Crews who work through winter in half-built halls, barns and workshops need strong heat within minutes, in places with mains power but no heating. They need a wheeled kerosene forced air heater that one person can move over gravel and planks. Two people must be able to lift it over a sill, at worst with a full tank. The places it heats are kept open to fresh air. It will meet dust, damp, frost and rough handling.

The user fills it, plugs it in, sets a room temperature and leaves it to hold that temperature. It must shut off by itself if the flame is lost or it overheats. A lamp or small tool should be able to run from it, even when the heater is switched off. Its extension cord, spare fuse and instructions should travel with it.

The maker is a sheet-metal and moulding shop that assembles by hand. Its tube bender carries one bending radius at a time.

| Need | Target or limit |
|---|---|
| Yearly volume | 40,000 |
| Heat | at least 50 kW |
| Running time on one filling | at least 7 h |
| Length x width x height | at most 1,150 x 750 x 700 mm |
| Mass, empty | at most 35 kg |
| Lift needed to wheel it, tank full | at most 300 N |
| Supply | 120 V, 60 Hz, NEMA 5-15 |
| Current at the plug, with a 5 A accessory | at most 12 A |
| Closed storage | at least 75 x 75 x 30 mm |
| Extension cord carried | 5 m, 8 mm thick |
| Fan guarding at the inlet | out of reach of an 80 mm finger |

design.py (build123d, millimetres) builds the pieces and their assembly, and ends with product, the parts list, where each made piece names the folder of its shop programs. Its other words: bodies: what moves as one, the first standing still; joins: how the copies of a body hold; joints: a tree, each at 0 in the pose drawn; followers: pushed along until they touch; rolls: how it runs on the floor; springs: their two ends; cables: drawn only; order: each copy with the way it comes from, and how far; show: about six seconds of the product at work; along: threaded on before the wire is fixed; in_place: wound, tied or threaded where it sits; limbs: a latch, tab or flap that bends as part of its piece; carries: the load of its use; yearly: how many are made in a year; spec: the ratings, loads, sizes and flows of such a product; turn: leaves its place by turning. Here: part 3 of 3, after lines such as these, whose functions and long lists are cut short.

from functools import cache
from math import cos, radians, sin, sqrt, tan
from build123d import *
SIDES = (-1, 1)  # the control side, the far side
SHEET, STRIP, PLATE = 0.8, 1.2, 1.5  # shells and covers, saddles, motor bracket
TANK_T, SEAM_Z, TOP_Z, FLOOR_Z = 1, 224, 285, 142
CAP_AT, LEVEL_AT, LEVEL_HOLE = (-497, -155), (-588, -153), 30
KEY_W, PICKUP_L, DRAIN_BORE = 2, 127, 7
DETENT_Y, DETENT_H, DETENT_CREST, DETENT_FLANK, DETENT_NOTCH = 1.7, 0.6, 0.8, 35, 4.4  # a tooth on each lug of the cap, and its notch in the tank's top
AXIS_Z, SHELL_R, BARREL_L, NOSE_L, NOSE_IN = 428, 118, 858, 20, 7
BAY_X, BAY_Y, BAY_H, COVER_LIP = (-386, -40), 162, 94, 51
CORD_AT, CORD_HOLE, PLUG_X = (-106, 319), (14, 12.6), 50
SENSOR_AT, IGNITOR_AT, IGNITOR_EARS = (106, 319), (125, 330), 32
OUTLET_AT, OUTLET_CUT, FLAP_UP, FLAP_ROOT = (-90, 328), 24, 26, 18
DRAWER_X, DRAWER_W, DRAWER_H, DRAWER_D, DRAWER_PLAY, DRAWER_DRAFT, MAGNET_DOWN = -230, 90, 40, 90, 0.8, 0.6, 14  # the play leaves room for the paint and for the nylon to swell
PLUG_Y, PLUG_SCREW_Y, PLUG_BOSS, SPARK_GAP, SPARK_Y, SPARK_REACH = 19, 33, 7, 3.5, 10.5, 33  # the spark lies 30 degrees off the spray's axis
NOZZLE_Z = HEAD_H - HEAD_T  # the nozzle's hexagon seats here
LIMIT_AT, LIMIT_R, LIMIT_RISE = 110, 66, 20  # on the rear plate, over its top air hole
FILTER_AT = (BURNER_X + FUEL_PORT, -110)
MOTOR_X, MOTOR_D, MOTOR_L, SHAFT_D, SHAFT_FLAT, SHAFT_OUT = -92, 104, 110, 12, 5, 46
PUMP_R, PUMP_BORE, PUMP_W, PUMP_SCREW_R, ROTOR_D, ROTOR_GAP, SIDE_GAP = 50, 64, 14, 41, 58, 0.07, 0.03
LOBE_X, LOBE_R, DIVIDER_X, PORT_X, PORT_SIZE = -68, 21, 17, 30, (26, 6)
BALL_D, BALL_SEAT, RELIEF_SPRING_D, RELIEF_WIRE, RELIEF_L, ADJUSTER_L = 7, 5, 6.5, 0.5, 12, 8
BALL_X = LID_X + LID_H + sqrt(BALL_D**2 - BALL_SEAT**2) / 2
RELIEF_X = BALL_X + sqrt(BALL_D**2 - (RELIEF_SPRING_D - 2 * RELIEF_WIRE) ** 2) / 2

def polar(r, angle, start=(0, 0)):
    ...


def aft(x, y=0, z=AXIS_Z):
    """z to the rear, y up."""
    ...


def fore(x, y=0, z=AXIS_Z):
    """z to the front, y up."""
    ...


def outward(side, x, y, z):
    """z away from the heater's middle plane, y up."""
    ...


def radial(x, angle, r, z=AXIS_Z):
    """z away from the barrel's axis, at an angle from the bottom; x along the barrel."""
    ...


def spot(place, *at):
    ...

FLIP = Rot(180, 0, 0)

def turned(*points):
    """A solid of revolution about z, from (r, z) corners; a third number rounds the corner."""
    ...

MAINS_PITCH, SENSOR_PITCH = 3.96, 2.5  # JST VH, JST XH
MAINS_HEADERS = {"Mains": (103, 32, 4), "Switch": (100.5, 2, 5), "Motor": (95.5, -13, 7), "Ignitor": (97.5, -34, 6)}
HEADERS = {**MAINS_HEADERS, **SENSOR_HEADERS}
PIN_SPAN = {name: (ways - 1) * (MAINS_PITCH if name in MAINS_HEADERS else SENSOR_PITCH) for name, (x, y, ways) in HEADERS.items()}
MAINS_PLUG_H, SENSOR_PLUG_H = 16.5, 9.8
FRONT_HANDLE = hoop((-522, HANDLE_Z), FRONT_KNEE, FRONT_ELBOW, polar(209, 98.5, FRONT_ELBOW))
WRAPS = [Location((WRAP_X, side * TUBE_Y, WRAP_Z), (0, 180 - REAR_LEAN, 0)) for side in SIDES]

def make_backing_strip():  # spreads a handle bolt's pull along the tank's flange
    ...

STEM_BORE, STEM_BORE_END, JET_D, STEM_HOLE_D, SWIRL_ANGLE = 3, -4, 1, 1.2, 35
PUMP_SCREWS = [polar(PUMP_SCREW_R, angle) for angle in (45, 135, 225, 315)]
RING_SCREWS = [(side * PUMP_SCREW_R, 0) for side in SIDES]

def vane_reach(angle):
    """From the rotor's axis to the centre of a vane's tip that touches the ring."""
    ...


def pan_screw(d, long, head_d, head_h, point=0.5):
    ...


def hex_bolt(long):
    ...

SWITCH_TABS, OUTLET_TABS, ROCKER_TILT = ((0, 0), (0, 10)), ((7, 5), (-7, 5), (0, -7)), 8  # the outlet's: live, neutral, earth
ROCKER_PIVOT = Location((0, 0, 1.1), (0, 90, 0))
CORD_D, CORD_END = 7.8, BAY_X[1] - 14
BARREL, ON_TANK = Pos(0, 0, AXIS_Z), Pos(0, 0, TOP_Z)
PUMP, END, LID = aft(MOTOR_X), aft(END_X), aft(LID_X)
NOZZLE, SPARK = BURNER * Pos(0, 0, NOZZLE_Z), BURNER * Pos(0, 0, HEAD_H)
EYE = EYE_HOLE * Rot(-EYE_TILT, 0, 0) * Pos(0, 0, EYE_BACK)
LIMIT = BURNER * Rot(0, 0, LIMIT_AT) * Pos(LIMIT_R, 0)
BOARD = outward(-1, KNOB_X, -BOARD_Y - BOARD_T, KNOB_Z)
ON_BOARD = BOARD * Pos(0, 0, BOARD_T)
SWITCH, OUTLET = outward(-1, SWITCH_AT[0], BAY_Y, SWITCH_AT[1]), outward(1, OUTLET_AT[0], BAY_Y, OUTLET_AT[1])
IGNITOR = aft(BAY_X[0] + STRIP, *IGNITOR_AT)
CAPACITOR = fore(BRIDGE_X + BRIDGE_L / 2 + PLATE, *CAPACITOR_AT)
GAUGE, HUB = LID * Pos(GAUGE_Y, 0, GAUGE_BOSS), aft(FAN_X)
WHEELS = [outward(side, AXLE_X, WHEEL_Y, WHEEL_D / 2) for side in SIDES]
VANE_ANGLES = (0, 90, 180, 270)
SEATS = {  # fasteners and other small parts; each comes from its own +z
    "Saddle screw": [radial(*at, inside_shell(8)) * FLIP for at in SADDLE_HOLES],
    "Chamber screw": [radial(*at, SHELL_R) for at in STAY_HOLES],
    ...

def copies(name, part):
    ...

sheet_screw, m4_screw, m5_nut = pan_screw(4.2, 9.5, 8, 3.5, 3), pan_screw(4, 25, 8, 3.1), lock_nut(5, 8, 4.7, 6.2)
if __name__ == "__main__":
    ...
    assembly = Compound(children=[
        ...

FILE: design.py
        *copies("Fan rivet", turned((0, -7.4), (3.5, -7.4, 2.3), (3.5, -5), (2, -5), (2, 0), (3.5, 0), (3.5, 2.4, 2.3), (0, 2.4))),  # Fan rivet
        *copies("Long bolt", hex_bolt(50)),  # Long bolt
        *copies("Short bolt", hex_bolt(35)),  # Short bolt
        *copies("Backing strip", make_backing_strip()),  # Backing strip
        *copies("Frame nut", m5_nut),  # Frame nut
        *copies("Wrap screw", pan_screw(5, 30, 9.5, 3.7)),  # Wrap screw
        *copies("Wrap nut", m5_nut),  # Wrap nut
    ])


def made(name, material, finish, **more):
    return {name: {"folder": name.lower().replace(" ", "_"), "material": material, "finish": finish, **more}}


def bought(names, what, material=None, finish=None, grams=None, **more):
    more.update({"material": material, "finish": finish, "grams": grams} if material else {})
    return {name: {"bought": what, **more} for name in names.split(", ")}


def thread(male, d, pitch, start, end):
    return {"male": male, "d": d, "pitch": pitch, "from": list(start), "to": list(end)}


def named(name, *numbers):
    return [f"{name}-{n}" for n in numbers or range(1, len(SEATS[name]) + 1)]


def put(names, way, travel, **more):
    return {"put": [name if name[0] == "@" or name[-1].isdigit() else name + "-1" for name in names.split(", ")], "from": list(way), "travel": travel, **more}


def axis(place):
    return list(Plane(place).z_dir)


def fit(name, *numbers, travel=30):
    return [put(copy, axis(SEATS[name][int(copy.split("-")[1]) - 1]), travel) for copy in named(name, *numbers)]

def joint(name, kind, place, span=None, on="frame", **more):
    return {"name": name, "type": kind, "on": on, "moves": name, "at": list(place.position), "axis": axis(place), **({"range": span} if span else {}), **more}


def wire(colour, *points, d=2):
    points = [Vector(p) for p in points]
    runs = [(b - a).normalized() for a, b in zip(points, points[1:])]
    ways = [(a + b).normalized() for a, b in zip(runs[:1] + runs, runs + runs[-1:])]
    return {"d": d, "finish": colour + " plastic", "through": [["frame", list(p), list(way)] for p, way in zip(points, ways)]}


def lead(place, x, y, z, out):
    """A terminal, and a point before it."""
    return [spot(place, x, y, z), spot(place, x, y, z + out)]


def pad(name, side):
    """Into a plug on the board, on the side of it that is nearer the knob (-1) or further from it (1)."""
    (x, y, ways), high = HEADERS[name], MAINS_PLUG_H if name in MAINS_HEADERS else SENSOR_PLUG_H
    return lead(BOARD, x + side * PIN_SPAN[name] / 2, y, -high, -9)[::-1]

def connector(name):
    ways = HEADERS[name][2]
    series, grams = (f"VH, {MAINS_PITCH} pitch, latching, 250 V 10 A", (0.25, 0.4)) if name in MAINS_HEADERS else (f"XH, {SENSOR_PITCH} pitch", (0.1, 0.15))
    unit = f"wire-to-board connector JST {series}, {ways}-way, contacts in the end ways"
    return {f"{name} {part}": {"bought": unit, "material": "PA66", "finish": "white plastic", "grams": round(ways * each, 2)} for part, each in zip(("header", "plug"), grams)}


def through(grommet, k):
    """Into the bay through a wire grommet, as the k-th of six wires."""
    return lead(SEATS["Wire grommet"][grommet], *polar(4.4, 60 * k), -14, 26)


def earth(n):
    """From the barrel of the n-th earth terminal."""
    return [spot(SEATS["Earth terminal"][n - 1], x, 0, z) for x, z in ((16.5, 2), (28, 8))]


def earthing(n):
    return [step for name in ("washer", "terminal", "nut") for step in fit(f"Earth {name}", n, travel=15)]


def round_burner(k):
    """From the front grommet up to the limit control, clear of the ignition leads."""
    return [radial(-322 - 3 * k, angle, 92).position for angle in (90, 135, 175)]


def along_bay(k):
    """From the front grommet, behind the drawer and under the barrel."""
    return [(-310, 70 + 3 * k, 305), (-280, 30 + 3 * k, 296), (-215 + 3 * k, 20, 296), (-195 + 3 * k, -60, 296)]


X, Y, Z, BACK_X, BACK_Y, BACK_Z = (1, 0, 0), (0, 1, 0), (0, 0, 1), (-1, 0, 0), (0, -1, 0), (0, 0, -1)
RED, BLACK, DC01, S355, HEATPROOF = "#c0281e paint", "black paint", "steel DC01", "structural steel S355", "stainless steel 430"
CORD = aft(CORD_END, *CORD_AT)
MOTOR_LEADS = [lead(radial(MOTOR_X - 22 - 4 * k, 135, MOTOR_D / 2), 0, 0, 0, 10) for k in range(5)]
WHEEL = "pneumatic wheel 10 inch, 254 x 60, ball bearings, for a 12 mm axle"
MOTOR = "capacitor-run motor 120 V 60 Hz 250 W, 3450 rpm, thermal protector, 12 mm shaft at both ends"
GAUGE_UNIT, CORD_SET = "back-entry pressure gauge 40, 0 to 1 bar, G1/8", "NEMA mains plug 5-15P, short cord SJT 18/3, 10 A"
SWITCH_UNIT, POT = "snap-in rocker switch 25 x 31, 1-pole, 125 V 16 A", "PCB potentiometer 9 mm, 10k linear, M7 bush, splined shaft 15"
VANE_TRAVEL = [[vane_reach(90) - vane_reach(angle) - 0.6, vane_reach(270) - vane_reach(angle)] for angle in VANE_ANGLES]

product = {
    "name": "Kerosene forced air heater",
    "yearly": 40000,
    "pieces": {
        **made("Tank top", DC01, BLACK), **made("Tank bottom", DC01, BLACK),
        **made("Filler neck", DC01, BLACK), **made("Fuel cap", "PA6", "black plastic"), **made("Drain cap", "PA6", "black plastic"),
        **made("Cap gasket", "foam", "black foam"),
        **made("Drain plug", "rubber NBR", "black rubber"), **made("Fuel pickup", "PA6", "white plastic"),
        **made("Front saddle", DC01, BLACK), **made("Rear saddle", DC01, BLACK), **made("Board post", DC01, BLACK),
        **made("Lower shell", DC01, RED), **made("Upper shell", DC01, RED), **made("Fan guard", "PP-GF30", "black plastic"),
        **made("Control cover", DC01, RED), **made("Left cover", DC01, RED), **made("Display window", "PC", "clear"),
        **made("Knob", "ABS", "black plastic"), **made("Circuit board", "FR4", "green"),
        **made("Drawer", "PA6", "black plastic"), **made("Drawer housing", DC01, BLACK), **made("Socket cover", "rubber NBR", "black rubber"),
        **made("Chamber tube", HEATPROOF, "stainless steel"), **made("Rear plate", HEATPROOF, "stainless steel"), **made("Nose cone", HEATPROOF, "stainless steel"),
        **made("Heat shield", "galvanised steel DX51D", "zinc steel"),
        **made("Chamber stay", HEATPROOF, "stainless steel"), **made("Photocell bracket", HEATPROOF, "stainless steel"), **made("Limit bracket", HEATPROOF, "stainless steel"),
        **made("Burner head", "aluminium A380", "aluminium", threads=[thread(False, 14, 1.5, (0, 0, NOZZLE_Z), (0, 0, NOZZLE_Z + 12))]),
        **made("Nozzle body", "brass C360", "brass", threads=[thread(True, 14, 1.5, (0, 0, 3), (0, 0, 10))]), **made("Nozzle stem", "brass C360", "brass"),
        **made("Seal spring", "stainless steel 304", "stainless steel"), **made("Nozzle sleeve", "rubber FKM", "black rubber"),
        **made("Motor bracket", DC01, RED), **made("Fan", "aluminium 5052-H32", "aluminium"), **made("Fan hub", "sintered steel", "blackened steel"),
        **made("Pump ring", "sintered steel", "steel"), **made("Pump rotor", "sintered bronze", "bronze"), **made("Pump vane", "bakelite", "black plastic"),
        **made("Pump end cover", "aluminium A380", "aluminium"), **made("Filter cover", "PA6-GF30", "black plastic"),
        **made("Lint filter", "felt", "white felt"), **made("Output filter", "felt", "grey felt"), **made("Intake filter", "foam", "grey foam"),
        **made("Pump gasket", "rubber NBR", "black rubber"), **made("Relief spring", "stainless steel 304", "stainless steel"),
        **made("Front handle", S355, BLACK), **made("Rear handle", S355, BLACK), **made("Wheel frame", S355, BLACK), **made("Backing strip", "mild steel S235", "zinc steel"),
        **made("Cord wrap", "PP", "black plastic"), **made("Hub cap", "TPU", "grey plastic"), **made("Axle", "steel C45", "zinc steel"), **made("Axle bush", "mild steel S235", "zinc steel"),
        **bought("Tyre", WHEEL, "rubber", "black rubber", 900), **bought("Wheel rim", WHEEL, "mild steel S235", "grey paint", 650), **bought("Wheel bearings", WHEEL, "bearing steel", "steel", 110),
        **bought("Tube plug", "ribbed tube end plug for tube dia. 19 x 1.5", "LDPE", "black plastic", 1.2),
        **bought("Clip nut", "U clip nut M4 with a tapped barrel, panel 0.6 to 1", "spring steel", "blackened steel", 1.6, threads=[thread(False, 4, 0.7, (0, -SHEET, 0), (0, -SHEET - 4, 0))]),
        **bought("Motor", MOTOR, "steel and copper", "zinc steel", 3400, threads=[thread(False, 4, 0.7, (*at, 0), (*at, -10)) for at in PUMP_SCREWS + RING_SCREWS]),
        **bought("Motor shaft", MOTOR, "steel", "steel", 150),
        **bought("Capacitor", "motor run capacitor 30 uF 450 V, 45 x 94, tags, M8 stud", "PP", "white plastic", 175, threads=[thread(True, 8, 1.25, (0, 0, -10), (0, 0, 0))]),
        **bought("Pressure gauge", GAUGE_UNIT, "brass", "black paint", 70, threads=[thread(True, 9.73, 0.907, (0, 0, 0), (0, 0, -8))]),
        **bought("Gauge dial", GAUGE_UNIT, "aluminium", "white paint", 1.5), **bought("Gauge pointer", GAUGE_UNIT, "aluminium", BLACK, 0.15),
        **bought("Power cord", CORD_SET, "PVC", "black plastic", 45), **bought("Plug pins", CORD_SET, "brass", "brass", 7),
        **bought("Cord bushing", "strain relief bushing, hole 14 x 12.6, round cord 8, two-part clip", "PA6", "black plastic", 2),
        **bought("Power switch", SWITCH_UNIT, "PA66", "black plastic", 9.4), **bought("Switch rocker", SWITCH_UNIT, "PA66", "red plastic", 3.1),
        **bought("Potentiometer", POT, "zinc steel", "zinc steel", 3.4), **bought("Potentiometer shaft", POT, "aluminium", "aluminium", 1.1),
        **bought("Lamp", "LED 10 mm red, on a 9 mm spacer", "epoxy", "red plastic", 1), **bought("Display", "two-digit LED display 0.4 inch, on socket strips", "epoxy", "black plastic", 3),
        **{piece: entry for name in HEADERS for piece, entry in connector(name).items()},
        **bought("Outlet", "snap-in mains outlet NEMA 5-15R, 125 V", "PA66", "black plastic", 14),
        **bought("Ignitor", "potted ignition transformer 120 V 25 W, 13 kV", "epoxy", "black plastic", 160),
        **bought("Spark plug", "twin spark electrode, 3.5 mm gap, with flange", "ceramic", "white ceramic", 20),
        **bought("Photocell", "CdS flame sensor in a silicone boot", "silicone", "black rubber", 3), **bought("Room sensor", "NTC 10k air sensor in a snap-in bush", "PA6", "black plastic", 1),
        **bought("Limit control", "bimetal disc thermostat cut-out, 90 C, opens when hot, 10 A", "phenolic", "black plastic", 6),
        **bought("Fuel gauge", "push-in float fuel gauge, 135 deep", "acetal", "white plastic", 25), **bought("Fuel strainer", "snap-on fuel strainer, 100 mesh", "PA6", "white plastic", 3),
        **bought("Fuel hose", "NBR fuel hose 4 x 8, 170 long", "rubber NBR", "black rubber", 8, flexible=True),
        **bought("Air hose", "NBR hose 4 x 8, 560 long", "rubber NBR", "black rubber", 26, flexible=True),
        **bought("Hose barb", "hose barb fitting M5, hose 4 mm, straight, brass", "brass", "brass", 3.4, threads=[thread(True, 5, 0.8, (0, 0, 0), (0, 0, -4.5))]),
        **bought("Hose grommet", "rubber grommet for a 12 mm hole, 12 x 8, 1 mm panel", "rubber", "black rubber", 0.9, flexible=True),
        **bought("Wire grommet", "rubber grommet for a 20 mm hole, 20 x 15, 1 mm panel", "rubber", "black rubber", 1.8, flexible=True),
        **bought("Adjusting screw", "hollow lock screw M10 x 8 with a nylon patch", "brass", "brass", 3.8, threads=[thread(True, 10, 1.5, (0, 0, 0), (0, 0, ADJUSTER_L))]),
        **bought("Earth terminal", "bare crimp ring terminal M4 for three 18 AWG wires", "copper", "tin", 1),
        **bought("Earth stud", "weld stud M4 x 8, ISO 13918 PT, steel 4.8, copper plated", "mild steel S235", "copper", 0.7, threads=[thread(True, 4, 0.7, (0, 0, 2), (0, 0, 8))]),
        **bought("Earth nut", "serrated flange nut M4, class 8, zinc plated", "mild steel S235", "zinc steel", 1.5, threads=[thread(False, 4, 0.7, (0, 0, 0), (0, 0, 4.6))]),
        **bought("Pickup seal", "ORING 24x2", "rubber NBR", "black rubber", 0.3), **bought("Gauge seal", "ORING 33x2", "rubber NBR", "black rubber", 0.4),
        **bought("Relief ball", "BALL 7", "stainless steel 316", "stainless steel", 1.4), **bought("Drawer magnet", "MAGNET 15x3"),
        **bought("Seal washer", "ISO7089 M5"), **bought("Earth washer", "ISO7089 M4"), **bought("Axle washer", "ISO7089 M10"),
        **bought("Shell lock washer", "serrated lock washer M4, DIN 6798 A, 4.3 x 8 x 0.5", "spring steel", "zinc steel", 0.12),
        **bought("Motor lock washer", "serrated lock washer M5, DIN 6798 A, 5.3 x 10 x 0.6", "spring steel", "zinc steel", 0.23),
        **bought("Standoff", "STANDOFF M3x8"), **bought("Fan rivet", "RIVET 4x5"),
        **bought("Saddle screw, Chamber screw, Shield screw, Cover screw, Spark plug screw", "TAPPING 4.2x9.5"), **bought("Burner screw", "TAPPING 4.2x32"), **bought("Limit screw", "TAPPING 2.9x6.5"),
        **bought("Motor nut", "CLINCH M5"), **bought("Ignitor screw, Socket cover screw", "ISO7045 M4x10"),
        **bought("Ignitor nut, Socket cover nut", "ISO10511 M4"), **bought("Frame nut, Wrap nut", "ISO7040 M5"),
        # these pass through hollow tubes: they are drawn up to 1 kN only, and their lock nuts keep them
        **bought("Long bolt", "ISO4017 M5x50"), **bought("Short bolt", "ISO4017 M5x35"), **bought("Wrap screw", "ISO7045 M5x30"),
        # these go in with threadlocker, and the pressure gauge and the hose barbs with thread sealant; neither is listed as a join
        **bought("Set screw", "ISO4026 M6x8"), **bought("Pump screw, Filter cover screw", "ISO7045 M4x25"), **bought("Shell screw", "ISO7045 M4x8"),
        **bought("Ring screw", "ISO4762 M4x16"), **bought("Motor screw", "ISO7045 M5x10"),
        **bought("Board screw", "ISO7045 M3x6"), **bought("Capacitor nut", "ISO4035 M8"), **bought("Wheel nut", "DIN1587 M10"),
    },
    "bodies": {
        "frame": ["Tank top-1"],
        "motor": ["Motor shaft-1", "Fan-1", "Fan hub-1", "Set screw-1", "Pump rotor-1", *named("Fan rivet")],
        **{f"vane {n}": [f"Pump vane-{n}"] for n in (1, 2, 3, 4)},
        "relief": ["Relief ball-1"], "adjuster": ["Adjusting screw-1"], "pointer": ["Gauge pointer-1"],
        "knob": ["Knob-1", "Potentiometer shaft-1"], "rocker": ["Switch rocker-1"], "cap": ["Fuel cap-1", "Cap gasket-1"], "drawer": ["Drawer-1", "Drawer magnet-1"],
        **{f"wheel {n}": [f"Tyre-{n}", f"Wheel rim-{n}", f"Hub cap-{n}"] for n in (1, 2)},
    },
    "joins": [
        # seam weld round the tank, TIG at the neck, stud welds for the earth, spot and projection welds elsewhere
        *[[name, "Tank top-1", "weld"] for name in ("Tank bottom-1", "Filler neck-1", "Front saddle-1", "Rear saddle-1", "Board post-1", "Board post-2", "Drawer housing-1")],
        *[[name, "Chamber tube-1", "weld"] for name in ("Rear plate-1", "Nose cone-1", *named("Chamber stay")[4:])],
        *[[name, "Heat shield-1", "weld"] for name in named("Chamber stay")[:4]], *[[name, "Motor bracket-1", "press"] for name in named("Motor nut")],
        ["Photocell bracket-1", "Rear plate-1", "weld"], ["Limit bracket-1", "Rear plate-1", "weld"], ["Motor bracket-1", "Lower shell-1", "weld"],
        *[[stud, name + "-1", "weld"] for stud, name in zip(named("Earth stud"), ("Rear saddle", "Rear saddle", "Control cover", "Left cover", "Lower shell", "Upper shell", "Limit bracket", "Front saddle"))],
        ["Drawer magnet-1", "Drawer-1", "glue"], ["Output filter-1", "Pump gasket-1", "glue"], ["Drain cap-1", "Drain plug-1", "press"],
        *[[name, f"Board post-{k // 2 + 1}", "press"] for k, name in enumerate(named("Standoff"))],
        *[[name, "Circuit board-1", "solder"] for name in ("Potentiometer-1", "Lamp-1", "Display-1", *[f"{use} header-1" for use in HEADERS])],
        *[[name, "Lower shell-1", "snap"] for name in named("Hose grommet") + named("Wire grommet")],
        ["Fuel gauge-1", "Tank top-1", "snap"], ["Drain plug-1", "Tank bottom-1", "snap"], ["Fuel strainer-1", "Fuel pickup-1", "snap"], ["Cap gasket-1", "Fuel cap-1", "press"],
        ["Power switch-1", "Control cover-1", "snap"], ["Outlet-1", "Left cover-1", "snap"], ["Display window-1", "Control cover-1", "glue"], ["Knob-1", "Potentiometer shaft-1", "press"],
        ["Cord bushing-1", "Rear saddle-1", "snap"], ["Power cord-1", "Cord bushing-1", "clamp"], ["Room sensor-1", "Rear saddle-1", "snap"], ["Photocell-1", "Photocell bracket-1", "snap"],
        *[[f"Hub cap-{n}", f"Wheel rim-{n}", "press"] for n in (1, 2)], *[[name, "Lower shell-1", "clamp"] for name in named("Clip nut")],
        *[[name, ("Front handle-1", "Rear handle-1", "Wheel frame-1")[k // 2], "press"] for k, name in enumerate(named("Tube plug"))],
        ["Nozzle stem-1", "Nozzle body-1", "press"], ["Nozzle sleeve-1", "Nozzle stem-1", "press"], ["Intake filter-1", "Filter cover-1", "press"],
        ["Air hose-1", "Hose barb-1", "press"], ["Air hose-1", "Hose barb-3", "press"], ["Fuel hose-1", "Hose barb-2", "press"], ["Fuel hose-1", "Fuel pickup-1", "press"],
    ],
    "joints": [
        joint("motor", "hinge", fore(MOTOR_X)),
        *[joint(f"vane {k + 1}", "slide", PUMP * Rot(0, 0, angle) * Pos(vane_reach(angle), 0, PUMP_W / 2) * Rot(0, 90, 0), VANE_TRAVEL[k], "motor", holds_by="load") for k, angle in enumerate(VANE_ANGLES)],
        # the air lifts the ball some tenths; only its spring limits it, and no stop ends the range
        joint("relief", "slide", aft(BALL_X, LOBE_X), [0, 2], holds_by="load"),
        # 0.9 to 0.2 bar, drawn at 0.59; its nylon patch keeps it set, and it can be screwed on past both ends
        joint("adjuster", "screw", aft(RELIEF_X + RELIEF_L, LOBE_X), [-480, 600], pitch=1.5),
        joint("pointer", "hinge", GAUGE * FLIP, [0, 270], holds_by="load"),
        joint("knob", "hinge", ON_BOARD * FLIP, [-150, 150], holds_by=["Potentiometer shaft-1", "Potentiometer-1"]),
        joint("rocker", "hinge", SWITCH * ROCKER_PIVOT * FLIP, [0, 2 * ROCKER_TILT], holds_by=["Switch rocker-1", "Power switch-1"]),
        # the cap goes down until its teeth leave their notches, a quarter turn frees it, and it is lifted off
        joint("cap", "turn-slide", ON_TANK * Pos(*CAP_AT), {"turn": [0, 90], "slide": [-DETENT_H, 40]}, comes_out=True, after={"cap.slide": -DETENT_H, "cap.turn": 90}, holds_by=["Fuel cap-1", "Tank top-1"]),
        joint("drawer", "slide", outward(1, DRAWER_X, BAY_Y, TOP_Z + DRAWER_H / 2), [0, DRAWER_D], comes_out=True),
        *[joint(f"wheel {k + 1}", "hinge", Location(place.position, (-90, 0, 0))) for k, place in enumerate(WHEELS)],
    ],
    "limbs": [{"name": "flap", "of": "Socket cover-1", "box": [[-17, -17, -1], [17, FLAP_ROOT, 6]], "at": list(spot(OUTLET, 0, FLAP_ROOT, 2)), "axis": X, "range": [0, 90]}],
    # centrifugal force throws the vanes out, with 6 N each at speed; they have no spring
    "followers": [{"joint": f"vane {n}", "between": [f"Pump vane-{n}", "Pump ring-1"], "toward": 1} for n in (1, 2, 3, 4)],
    "springs": [{"copy": "Relief spring-1", "from": ["relief", [RELIEF_X, LOBE_X, AXIS_Z]], "to": ["adjuster", [RELIEF_X + RELIEF_L, LOBE_X, AXIS_Z]]}],
    "rolls": {"along": [1, 0, 0], "wheels": [["wheel 1", "Tyre-1"], ["wheel 2", "Tyre-2"]]},
    "cables": [
        # live: cord, outlet (5 A, two wires in the crimp on each tab), 8 A fuse on the board, switch, limit control, and back to the board
        wire("black", *lead(CORD, 0, 2, 0, -14), (-80, -70, 306), (-82, 0, 300), (-92, 80, 316), *lead(OUTLET, *OUTLET_TABS[0], -29, -10)[::-1]),
        wire("black", *pad("Mains", 1)[::-1], (-125, -80, 305), (-95, 0, 298), (-97, 80, 315), *lead(OUTLET, *OUTLET_TABS[0], -29, -14)[::-1]),
        wire("black", *pad("Switch", 1)[::-1], (-110, -112, 332), *lead(SWITCH, *SWITCH_TABS[0], -26, -14)[::-1]),
        wire("black", *lead(SWITCH, *SWITCH_TABS[1], -26, -14), (-120, -95, 318), *along_bay(0)[::-1], *through(0, 0)[::-1], *round_burner(0), *lead(LIMIT, 6, 0, LIMIT_RISE + 20, 12)[::-1]),
        wire("black", *lead(LIMIT, -6, 0, LIMIT_RISE + 20, 16), *round_burner(1)[::-1], *through(0, 1), *along_bay(1), (-170, -100, 322), *pad("Switch", -1)),
        # neutral and earth
        wire("white", *pad("Mains", -1)[::-1], (-130, -80, 301), (-88, 0, 294), (-83, 80, 312), *lead(OUTLET, *OUTLET_TABS[1], -29, -14)[::-1]),
        wire("white", *lead(CORD, -2, 0, 0, -20), (-84, -72, 302), (-77, 0, 299), (-78, 80, 313), *lead(OUTLET, *OUTLET_TABS[1], -29, -10)[::-1]),
        wire("green", *lead(CORD, 2, -2, 0, -10), (-68, -100, 302), *earth(1)[::-1]),
        wire("green", *earth(2), (-62, -20, 293), (-72, -115, 295), *earth(3)[::-1]),
        wire("green", *earth(2), (-68, 40, 294), (-72, 115, 295), *earth(4)[::-1]),
        wire("green", *earth(4), (-74, 120, 304), *lead(OUTLET, *OUTLET_TABS[2], -29, -14)[::-1]),
        wire("green", *earth(2), (-72, 60, 304), *through(1, 0)[::-1], *earth(5)[::-1]),
        wire("green", *earth(5), (-90, 85, 420), *MOTOR_LEADS[0][::-1]),
        wire("green", *earth(5), (-92, 70, 405), (-92, 70, 450), *earth(6)[::-1]),  # with slack, to lift the upper shell
        wire("green", *earth(7), *round_burner(2)[::-1], *lead(SEATS["Wire grommet"][0], 0, 0, -14, 26), (-335, 92, 312), *earth(8)[::-1]),  # the chamber's, in 200 C insulation
        # motor, capacitor and ignitor
        *[wire(colour, *MOTOR_LEADS[k], (-85, 75 + 4 * k, 430), *through(1, k), (-100 - 4 * k, 40, 298), (-125 - 4 * k, -60, 298), *pad("Motor", side)) for k, colour, side in ((1, "black", -1), (2, "blue", 1))],
        *[wire(colour, *MOTOR_LEADS[k], (-205, 75, 440), *lead(CAPACITOR, 0, y, 103, 8 + k)[::-1]) for k, colour, y in ((3, "blue", 8), (4, "red", -8))],
        *[wire("red", *lead(IGNITOR, 4 * k - 16, -16, 46, 10), *along_bay(k)[1:], *pad("Ignitor", side)) for k, side in ((2, -1), (3, 1))],
        *[wire("black", *lead(SPARK, x, PLUG_Y, 28, 14), (-312, 45 + x, 420), *through(0, k), *lead(IGNITOR, x, 8, 46, 12)[::-1], d=4) for k, x in ((2, 5), (3, -5))],
        # flame and room sensors
        *[wire("black", *lead(EYE, side, 0, 6, 6), radial(-330 + 2 * side, 42, 86).position, *through(0, k), *along_bay(k), (-200, -105, 308), *pad("Photocell", side), d=1.5) for k, side in ((4, -1), (5, 1))],
        *[wire("blue", *lead(aft(BAY_X[1], *SENSOR_AT), x, 0, -8, -12), (-110, 30 + x, 291), (-190, -95 + x, 291), *pad("Sensor", x), d=1.5) for x in SIDES],
    ],
    "order": [
        put("Tank top", Z, 10), put("Filler neck", Z, 40), put("Front saddle, Rear saddle, Drawer housing", Z, 120), *fit("Earth stud", 1, 2, 8),
        *[step for n in (1, 2) for step in ({"group": f"post {n}", "steps": [put(f"Board post-{n}", Z, 10), *fit("Standoff", 2 * n - 1, 2 * n)]}, put(f"@post {n}", Z, 120))],
        put("Tank bottom", BACK_Z, 100), put("Drain plug", BACK_Z, 30), put("Drain cap", BACK_Z, 30), put("Gauge seal", Z, 30), put("Fuel gauge", Z, 240),
        {"group": "fuel filter", "steps": [put("Fuel pickup", Z, 10), put("Fuel strainer", BACK_Z, 30), put("Pickup seal", BACK_Z, 160)]},
        put("@fuel filter", Z, 240, turn={"at": [*FILTER_AT, TOP_Z], "axis": Z, "angle": 90}),
        {"group": "filler cap", "steps": [put("Fuel cap", Z, 10), put("Cap gasket", BACK_Z, 30)]}, put("@filler cap", Z, 40, turn={"at": [*CAP_AT, TOP_Z], "axis": Z, "angle": 90}),
        put("Ignitor", Z, 120), *fit("Ignitor screw"), *fit("Ignitor nut"), put("Room sensor", X, 30),
        {"group": "cord", "steps": [put("Power cord", X, 10), put("Plug pins", X, 30), put("Cord bushing", BACK_X, 40)]}, put("@cord", X, 40),
        *earthing(1), *earthing(2), *earthing(8),
        {"group": "lower shell", "steps": [
            put("Lower shell", Z, 10), {"group": "bridge", "steps": [put("Motor bracket", Z, 10), *fit("Motor nut")]}, put("@bridge", Z, 140),
            *fit("Earth stud", 5), *earthing(5), *fit("Hose grommet"), *fit("Wire grommet"), *fit("Clip nut")]},
        put("@lower shell", Z, 120), *fit("Saddle screw"),
        {"group": "chamber", "steps": [
            put("Chamber tube", Z, 10), *fit("Chamber stay", *range(5, 11)), put("Nose cone", BACK_X, 60), put("Rear plate", X, 40), put("Photocell bracket", X, 50),
            {"group": "limit bracket", "steps": [put("Limit bracket", X, 10), *fit("Earth stud", 7)]}, put("@limit bracket", X, 50),
            {"group": "shield", "steps": [put("Heat shield", Z, 10), *fit("Chamber stay", 1, 2, 3, 4)]}, put("@shield", BACK_X, 480), *fit("Shield screw"), *earthing(7),
            {"group": "burner", "steps": [
                put("Burner head", X, 10),
                {"group": "nozzle", "steps": [put("Nozzle body", X, 10), *[put(name, X, 50) for name in ("Nozzle stem", "Seal washer-1", "Seal spring", "Seal washer-2", "Nozzle sleeve")]]},
                put("@nozzle", BACK_X, 60), *fit("Hose barb", 1, 2), {"put": ["Spark plug-1"], "path": [[14, 0, 0], [0, 0, 3.7], [60, 0, 0]]}, *fit("Spark plug screw")]},
            put("@burner", X, 60), *fit("Burner screw", travel=60), put("Photocell", axis(EYE), 30), put("Limit control", X, 50), *fit("Limit screw")]},
        put("@chamber", Z, 240), *fit("Chamber screw"),

        {"group": "blower", "steps": [
            put("Motor, Motor shaft", X, 10), put("Pump rotor", X, 30), put("Pump ring", X, 30), *fit("Ring screw"), *[put(f"Pump vane-{n}", X, 30) for n in (1, 2, 3, 4)],
            {"group": "end cover", "steps": [put("Pump end cover", X, 10), *fit("Hose barb", 3)]}, put("@end cover", X, 50), *fit("Pump screw", travel=50),
            put("Lint filter", X, 30), {"group": "output filter", "steps": [put("Pump gasket", X, 10), put("Output filter", BACK_X, 30)]}, put("@output filter", X, 30),
            put("Filter cover", X, 30), *fit("Filter cover screw", travel=60),
            *[put(name, X, 50) for name in ("Intake filter", "Relief ball", "Relief spring", "Adjusting screw", "Pressure gauge, Gauge dial, Gauge pointer")],
            {"group": "fan", "steps": [put("Fan hub", X, 10), put("Fan", BACK_X, 30), *fit("Fan rivet")]}, put("@fan", BACK_X, 50), put("Set screw", Z, 30)]},
        put("@blower", Z, 240), *fit("Motor lock washer"), *fit("Motor screw"), put("Capacitor", BACK_X, 20), put("Capacitor nut", X, 20),
        {"put": ["Fuel hose-1", "Air hose-1"], "in_place": "threaded"},
        {"group": "board", "steps": [put("Circuit board", BACK_Y, 10), put("Potentiometer, Potentiometer shaft", BACK_Y, 30), put("Lamp, Display", BACK_Y, 30),
                                     *[put(f"{name} header, {name} plug", Y, 30) for name in HEADERS]]},
        put("@board", BACK_Y, 100), *fit("Board screw"),
        {"group": "panel", "steps": [put("Control cover", Y, 10), *fit("Earth stud", 3), *earthing(3), put("Display window", Y, 70), put("Power switch, Switch rocker", BACK_Y, 40)]}, put("@panel", BACK_Y, 140),
        {"group": "left panel", "steps": [
            put("Left cover", Y, 10), *fit("Earth stud", 4), *earthing(4), put("Outlet", Y, 40), put("Socket cover", Y, 20), *fit("Socket cover screw"), *fit("Socket cover nut")]},
        put("@left panel", Y, 140), *fit("Cover screw"), put("Knob", BACK_Y, 30),
        {"group": "drawer", "steps": [put("Drawer", Z, 10), put("Drawer magnet", Y, 20)]}, put("@drawer", Y, 100),
        {"put": ["Fan guard-1"], "path": [[0, 0, 6], [40, 0, 0]]},
        {"group": "upper shell", "steps": [put("Upper shell", Z, 10), *fit("Earth stud", 6), *earthing(6)]}, put("@upper shell", Z, 140), *fit("Shell lock washer"), *fit("Shell screw"),
        put("Front handle", BACK_X, 420), put("Rear handle", X, 340), *fit("Long bolt", travel=60), *fit("Short bolt", travel=60), *fit("Backing strip"), put("Wheel frame", BACK_Z, 120), *fit("Frame nut"), *fit("Tube plug", travel=12),
        put("Axle", Y, 600), *fit("Axle bush", travel=110),
        *[put(f"Tyre-{k + 1}, Wheel rim-{k + 1}, Wheel bearings-{k + 1}", axis(place), 90) for k, place in enumerate(WHEELS)],
        *fit("Axle washer", travel=40), *fit("Wheel nut", travel=40), *fit("Hub cap"),
        *[put(f"Cord wrap-{k + 1}", axis(place), 30) for k, place in enumerate(WRAPS)], *fit("Wrap screw", travel=80), *fit("Wrap nut"),
    ],
    "show": [{"move": {"roll": 200}, "seconds": 1.2}, {"move": {"knob": 150}, "seconds": 0.8}, {"move": {"rocker": 2 * ROCKER_TILT}, "seconds": 0.4}, {"light": True, "seconds": 0.4},
             {"move": {"motor": 1440, "pointer": 160}, "seconds": 3.2, "steady": True}],
    "carries": [{"on": ["Tank bottom-1"], "newtons": 380}],  # a full tank, 47 L
    "spec": {
        "volts": 120, "watts": 325, "size": [1067, 610, 660], "grams": 26300,
        "hot": {"Chamber tube-1": 600, "Nose cone-1": 700, "Heat shield-1": 150, "Burner head-1": 90, "Upper shell-1": 95},  # estimates; the last three lie in the fan's air
        "loads": [{"in": "Filter cover-1", "bar": 0.59}, {"on": "Front handle-1", "newtons": 300, "way": Z, "at": [FRONT_HANDLE[3][0], 0, FRONT_HANDLE[3][2]]}],
        "flows": [  # fuel and air are listed up to the nozzle's metering holes; the fan's 0.23 m3/s pass through the open barrel, which is not listed
            {"of": "kerosene", "bar": 0, "in": [*FILTER_AT, TOP_Z - PICKUP_L + 10], "out": list(spot(NOZZLE, 0, 0, STEM_BORE_END + 1)), "bore": 2},
            {"of": "air", "bar": 0.59, "in": list(spot(LID, LOBE_X / 2, 15, 5)), "out": list(spot(NOZZLE, 3.5, 0, 6)), "bore": 2},
        ],
    },
}
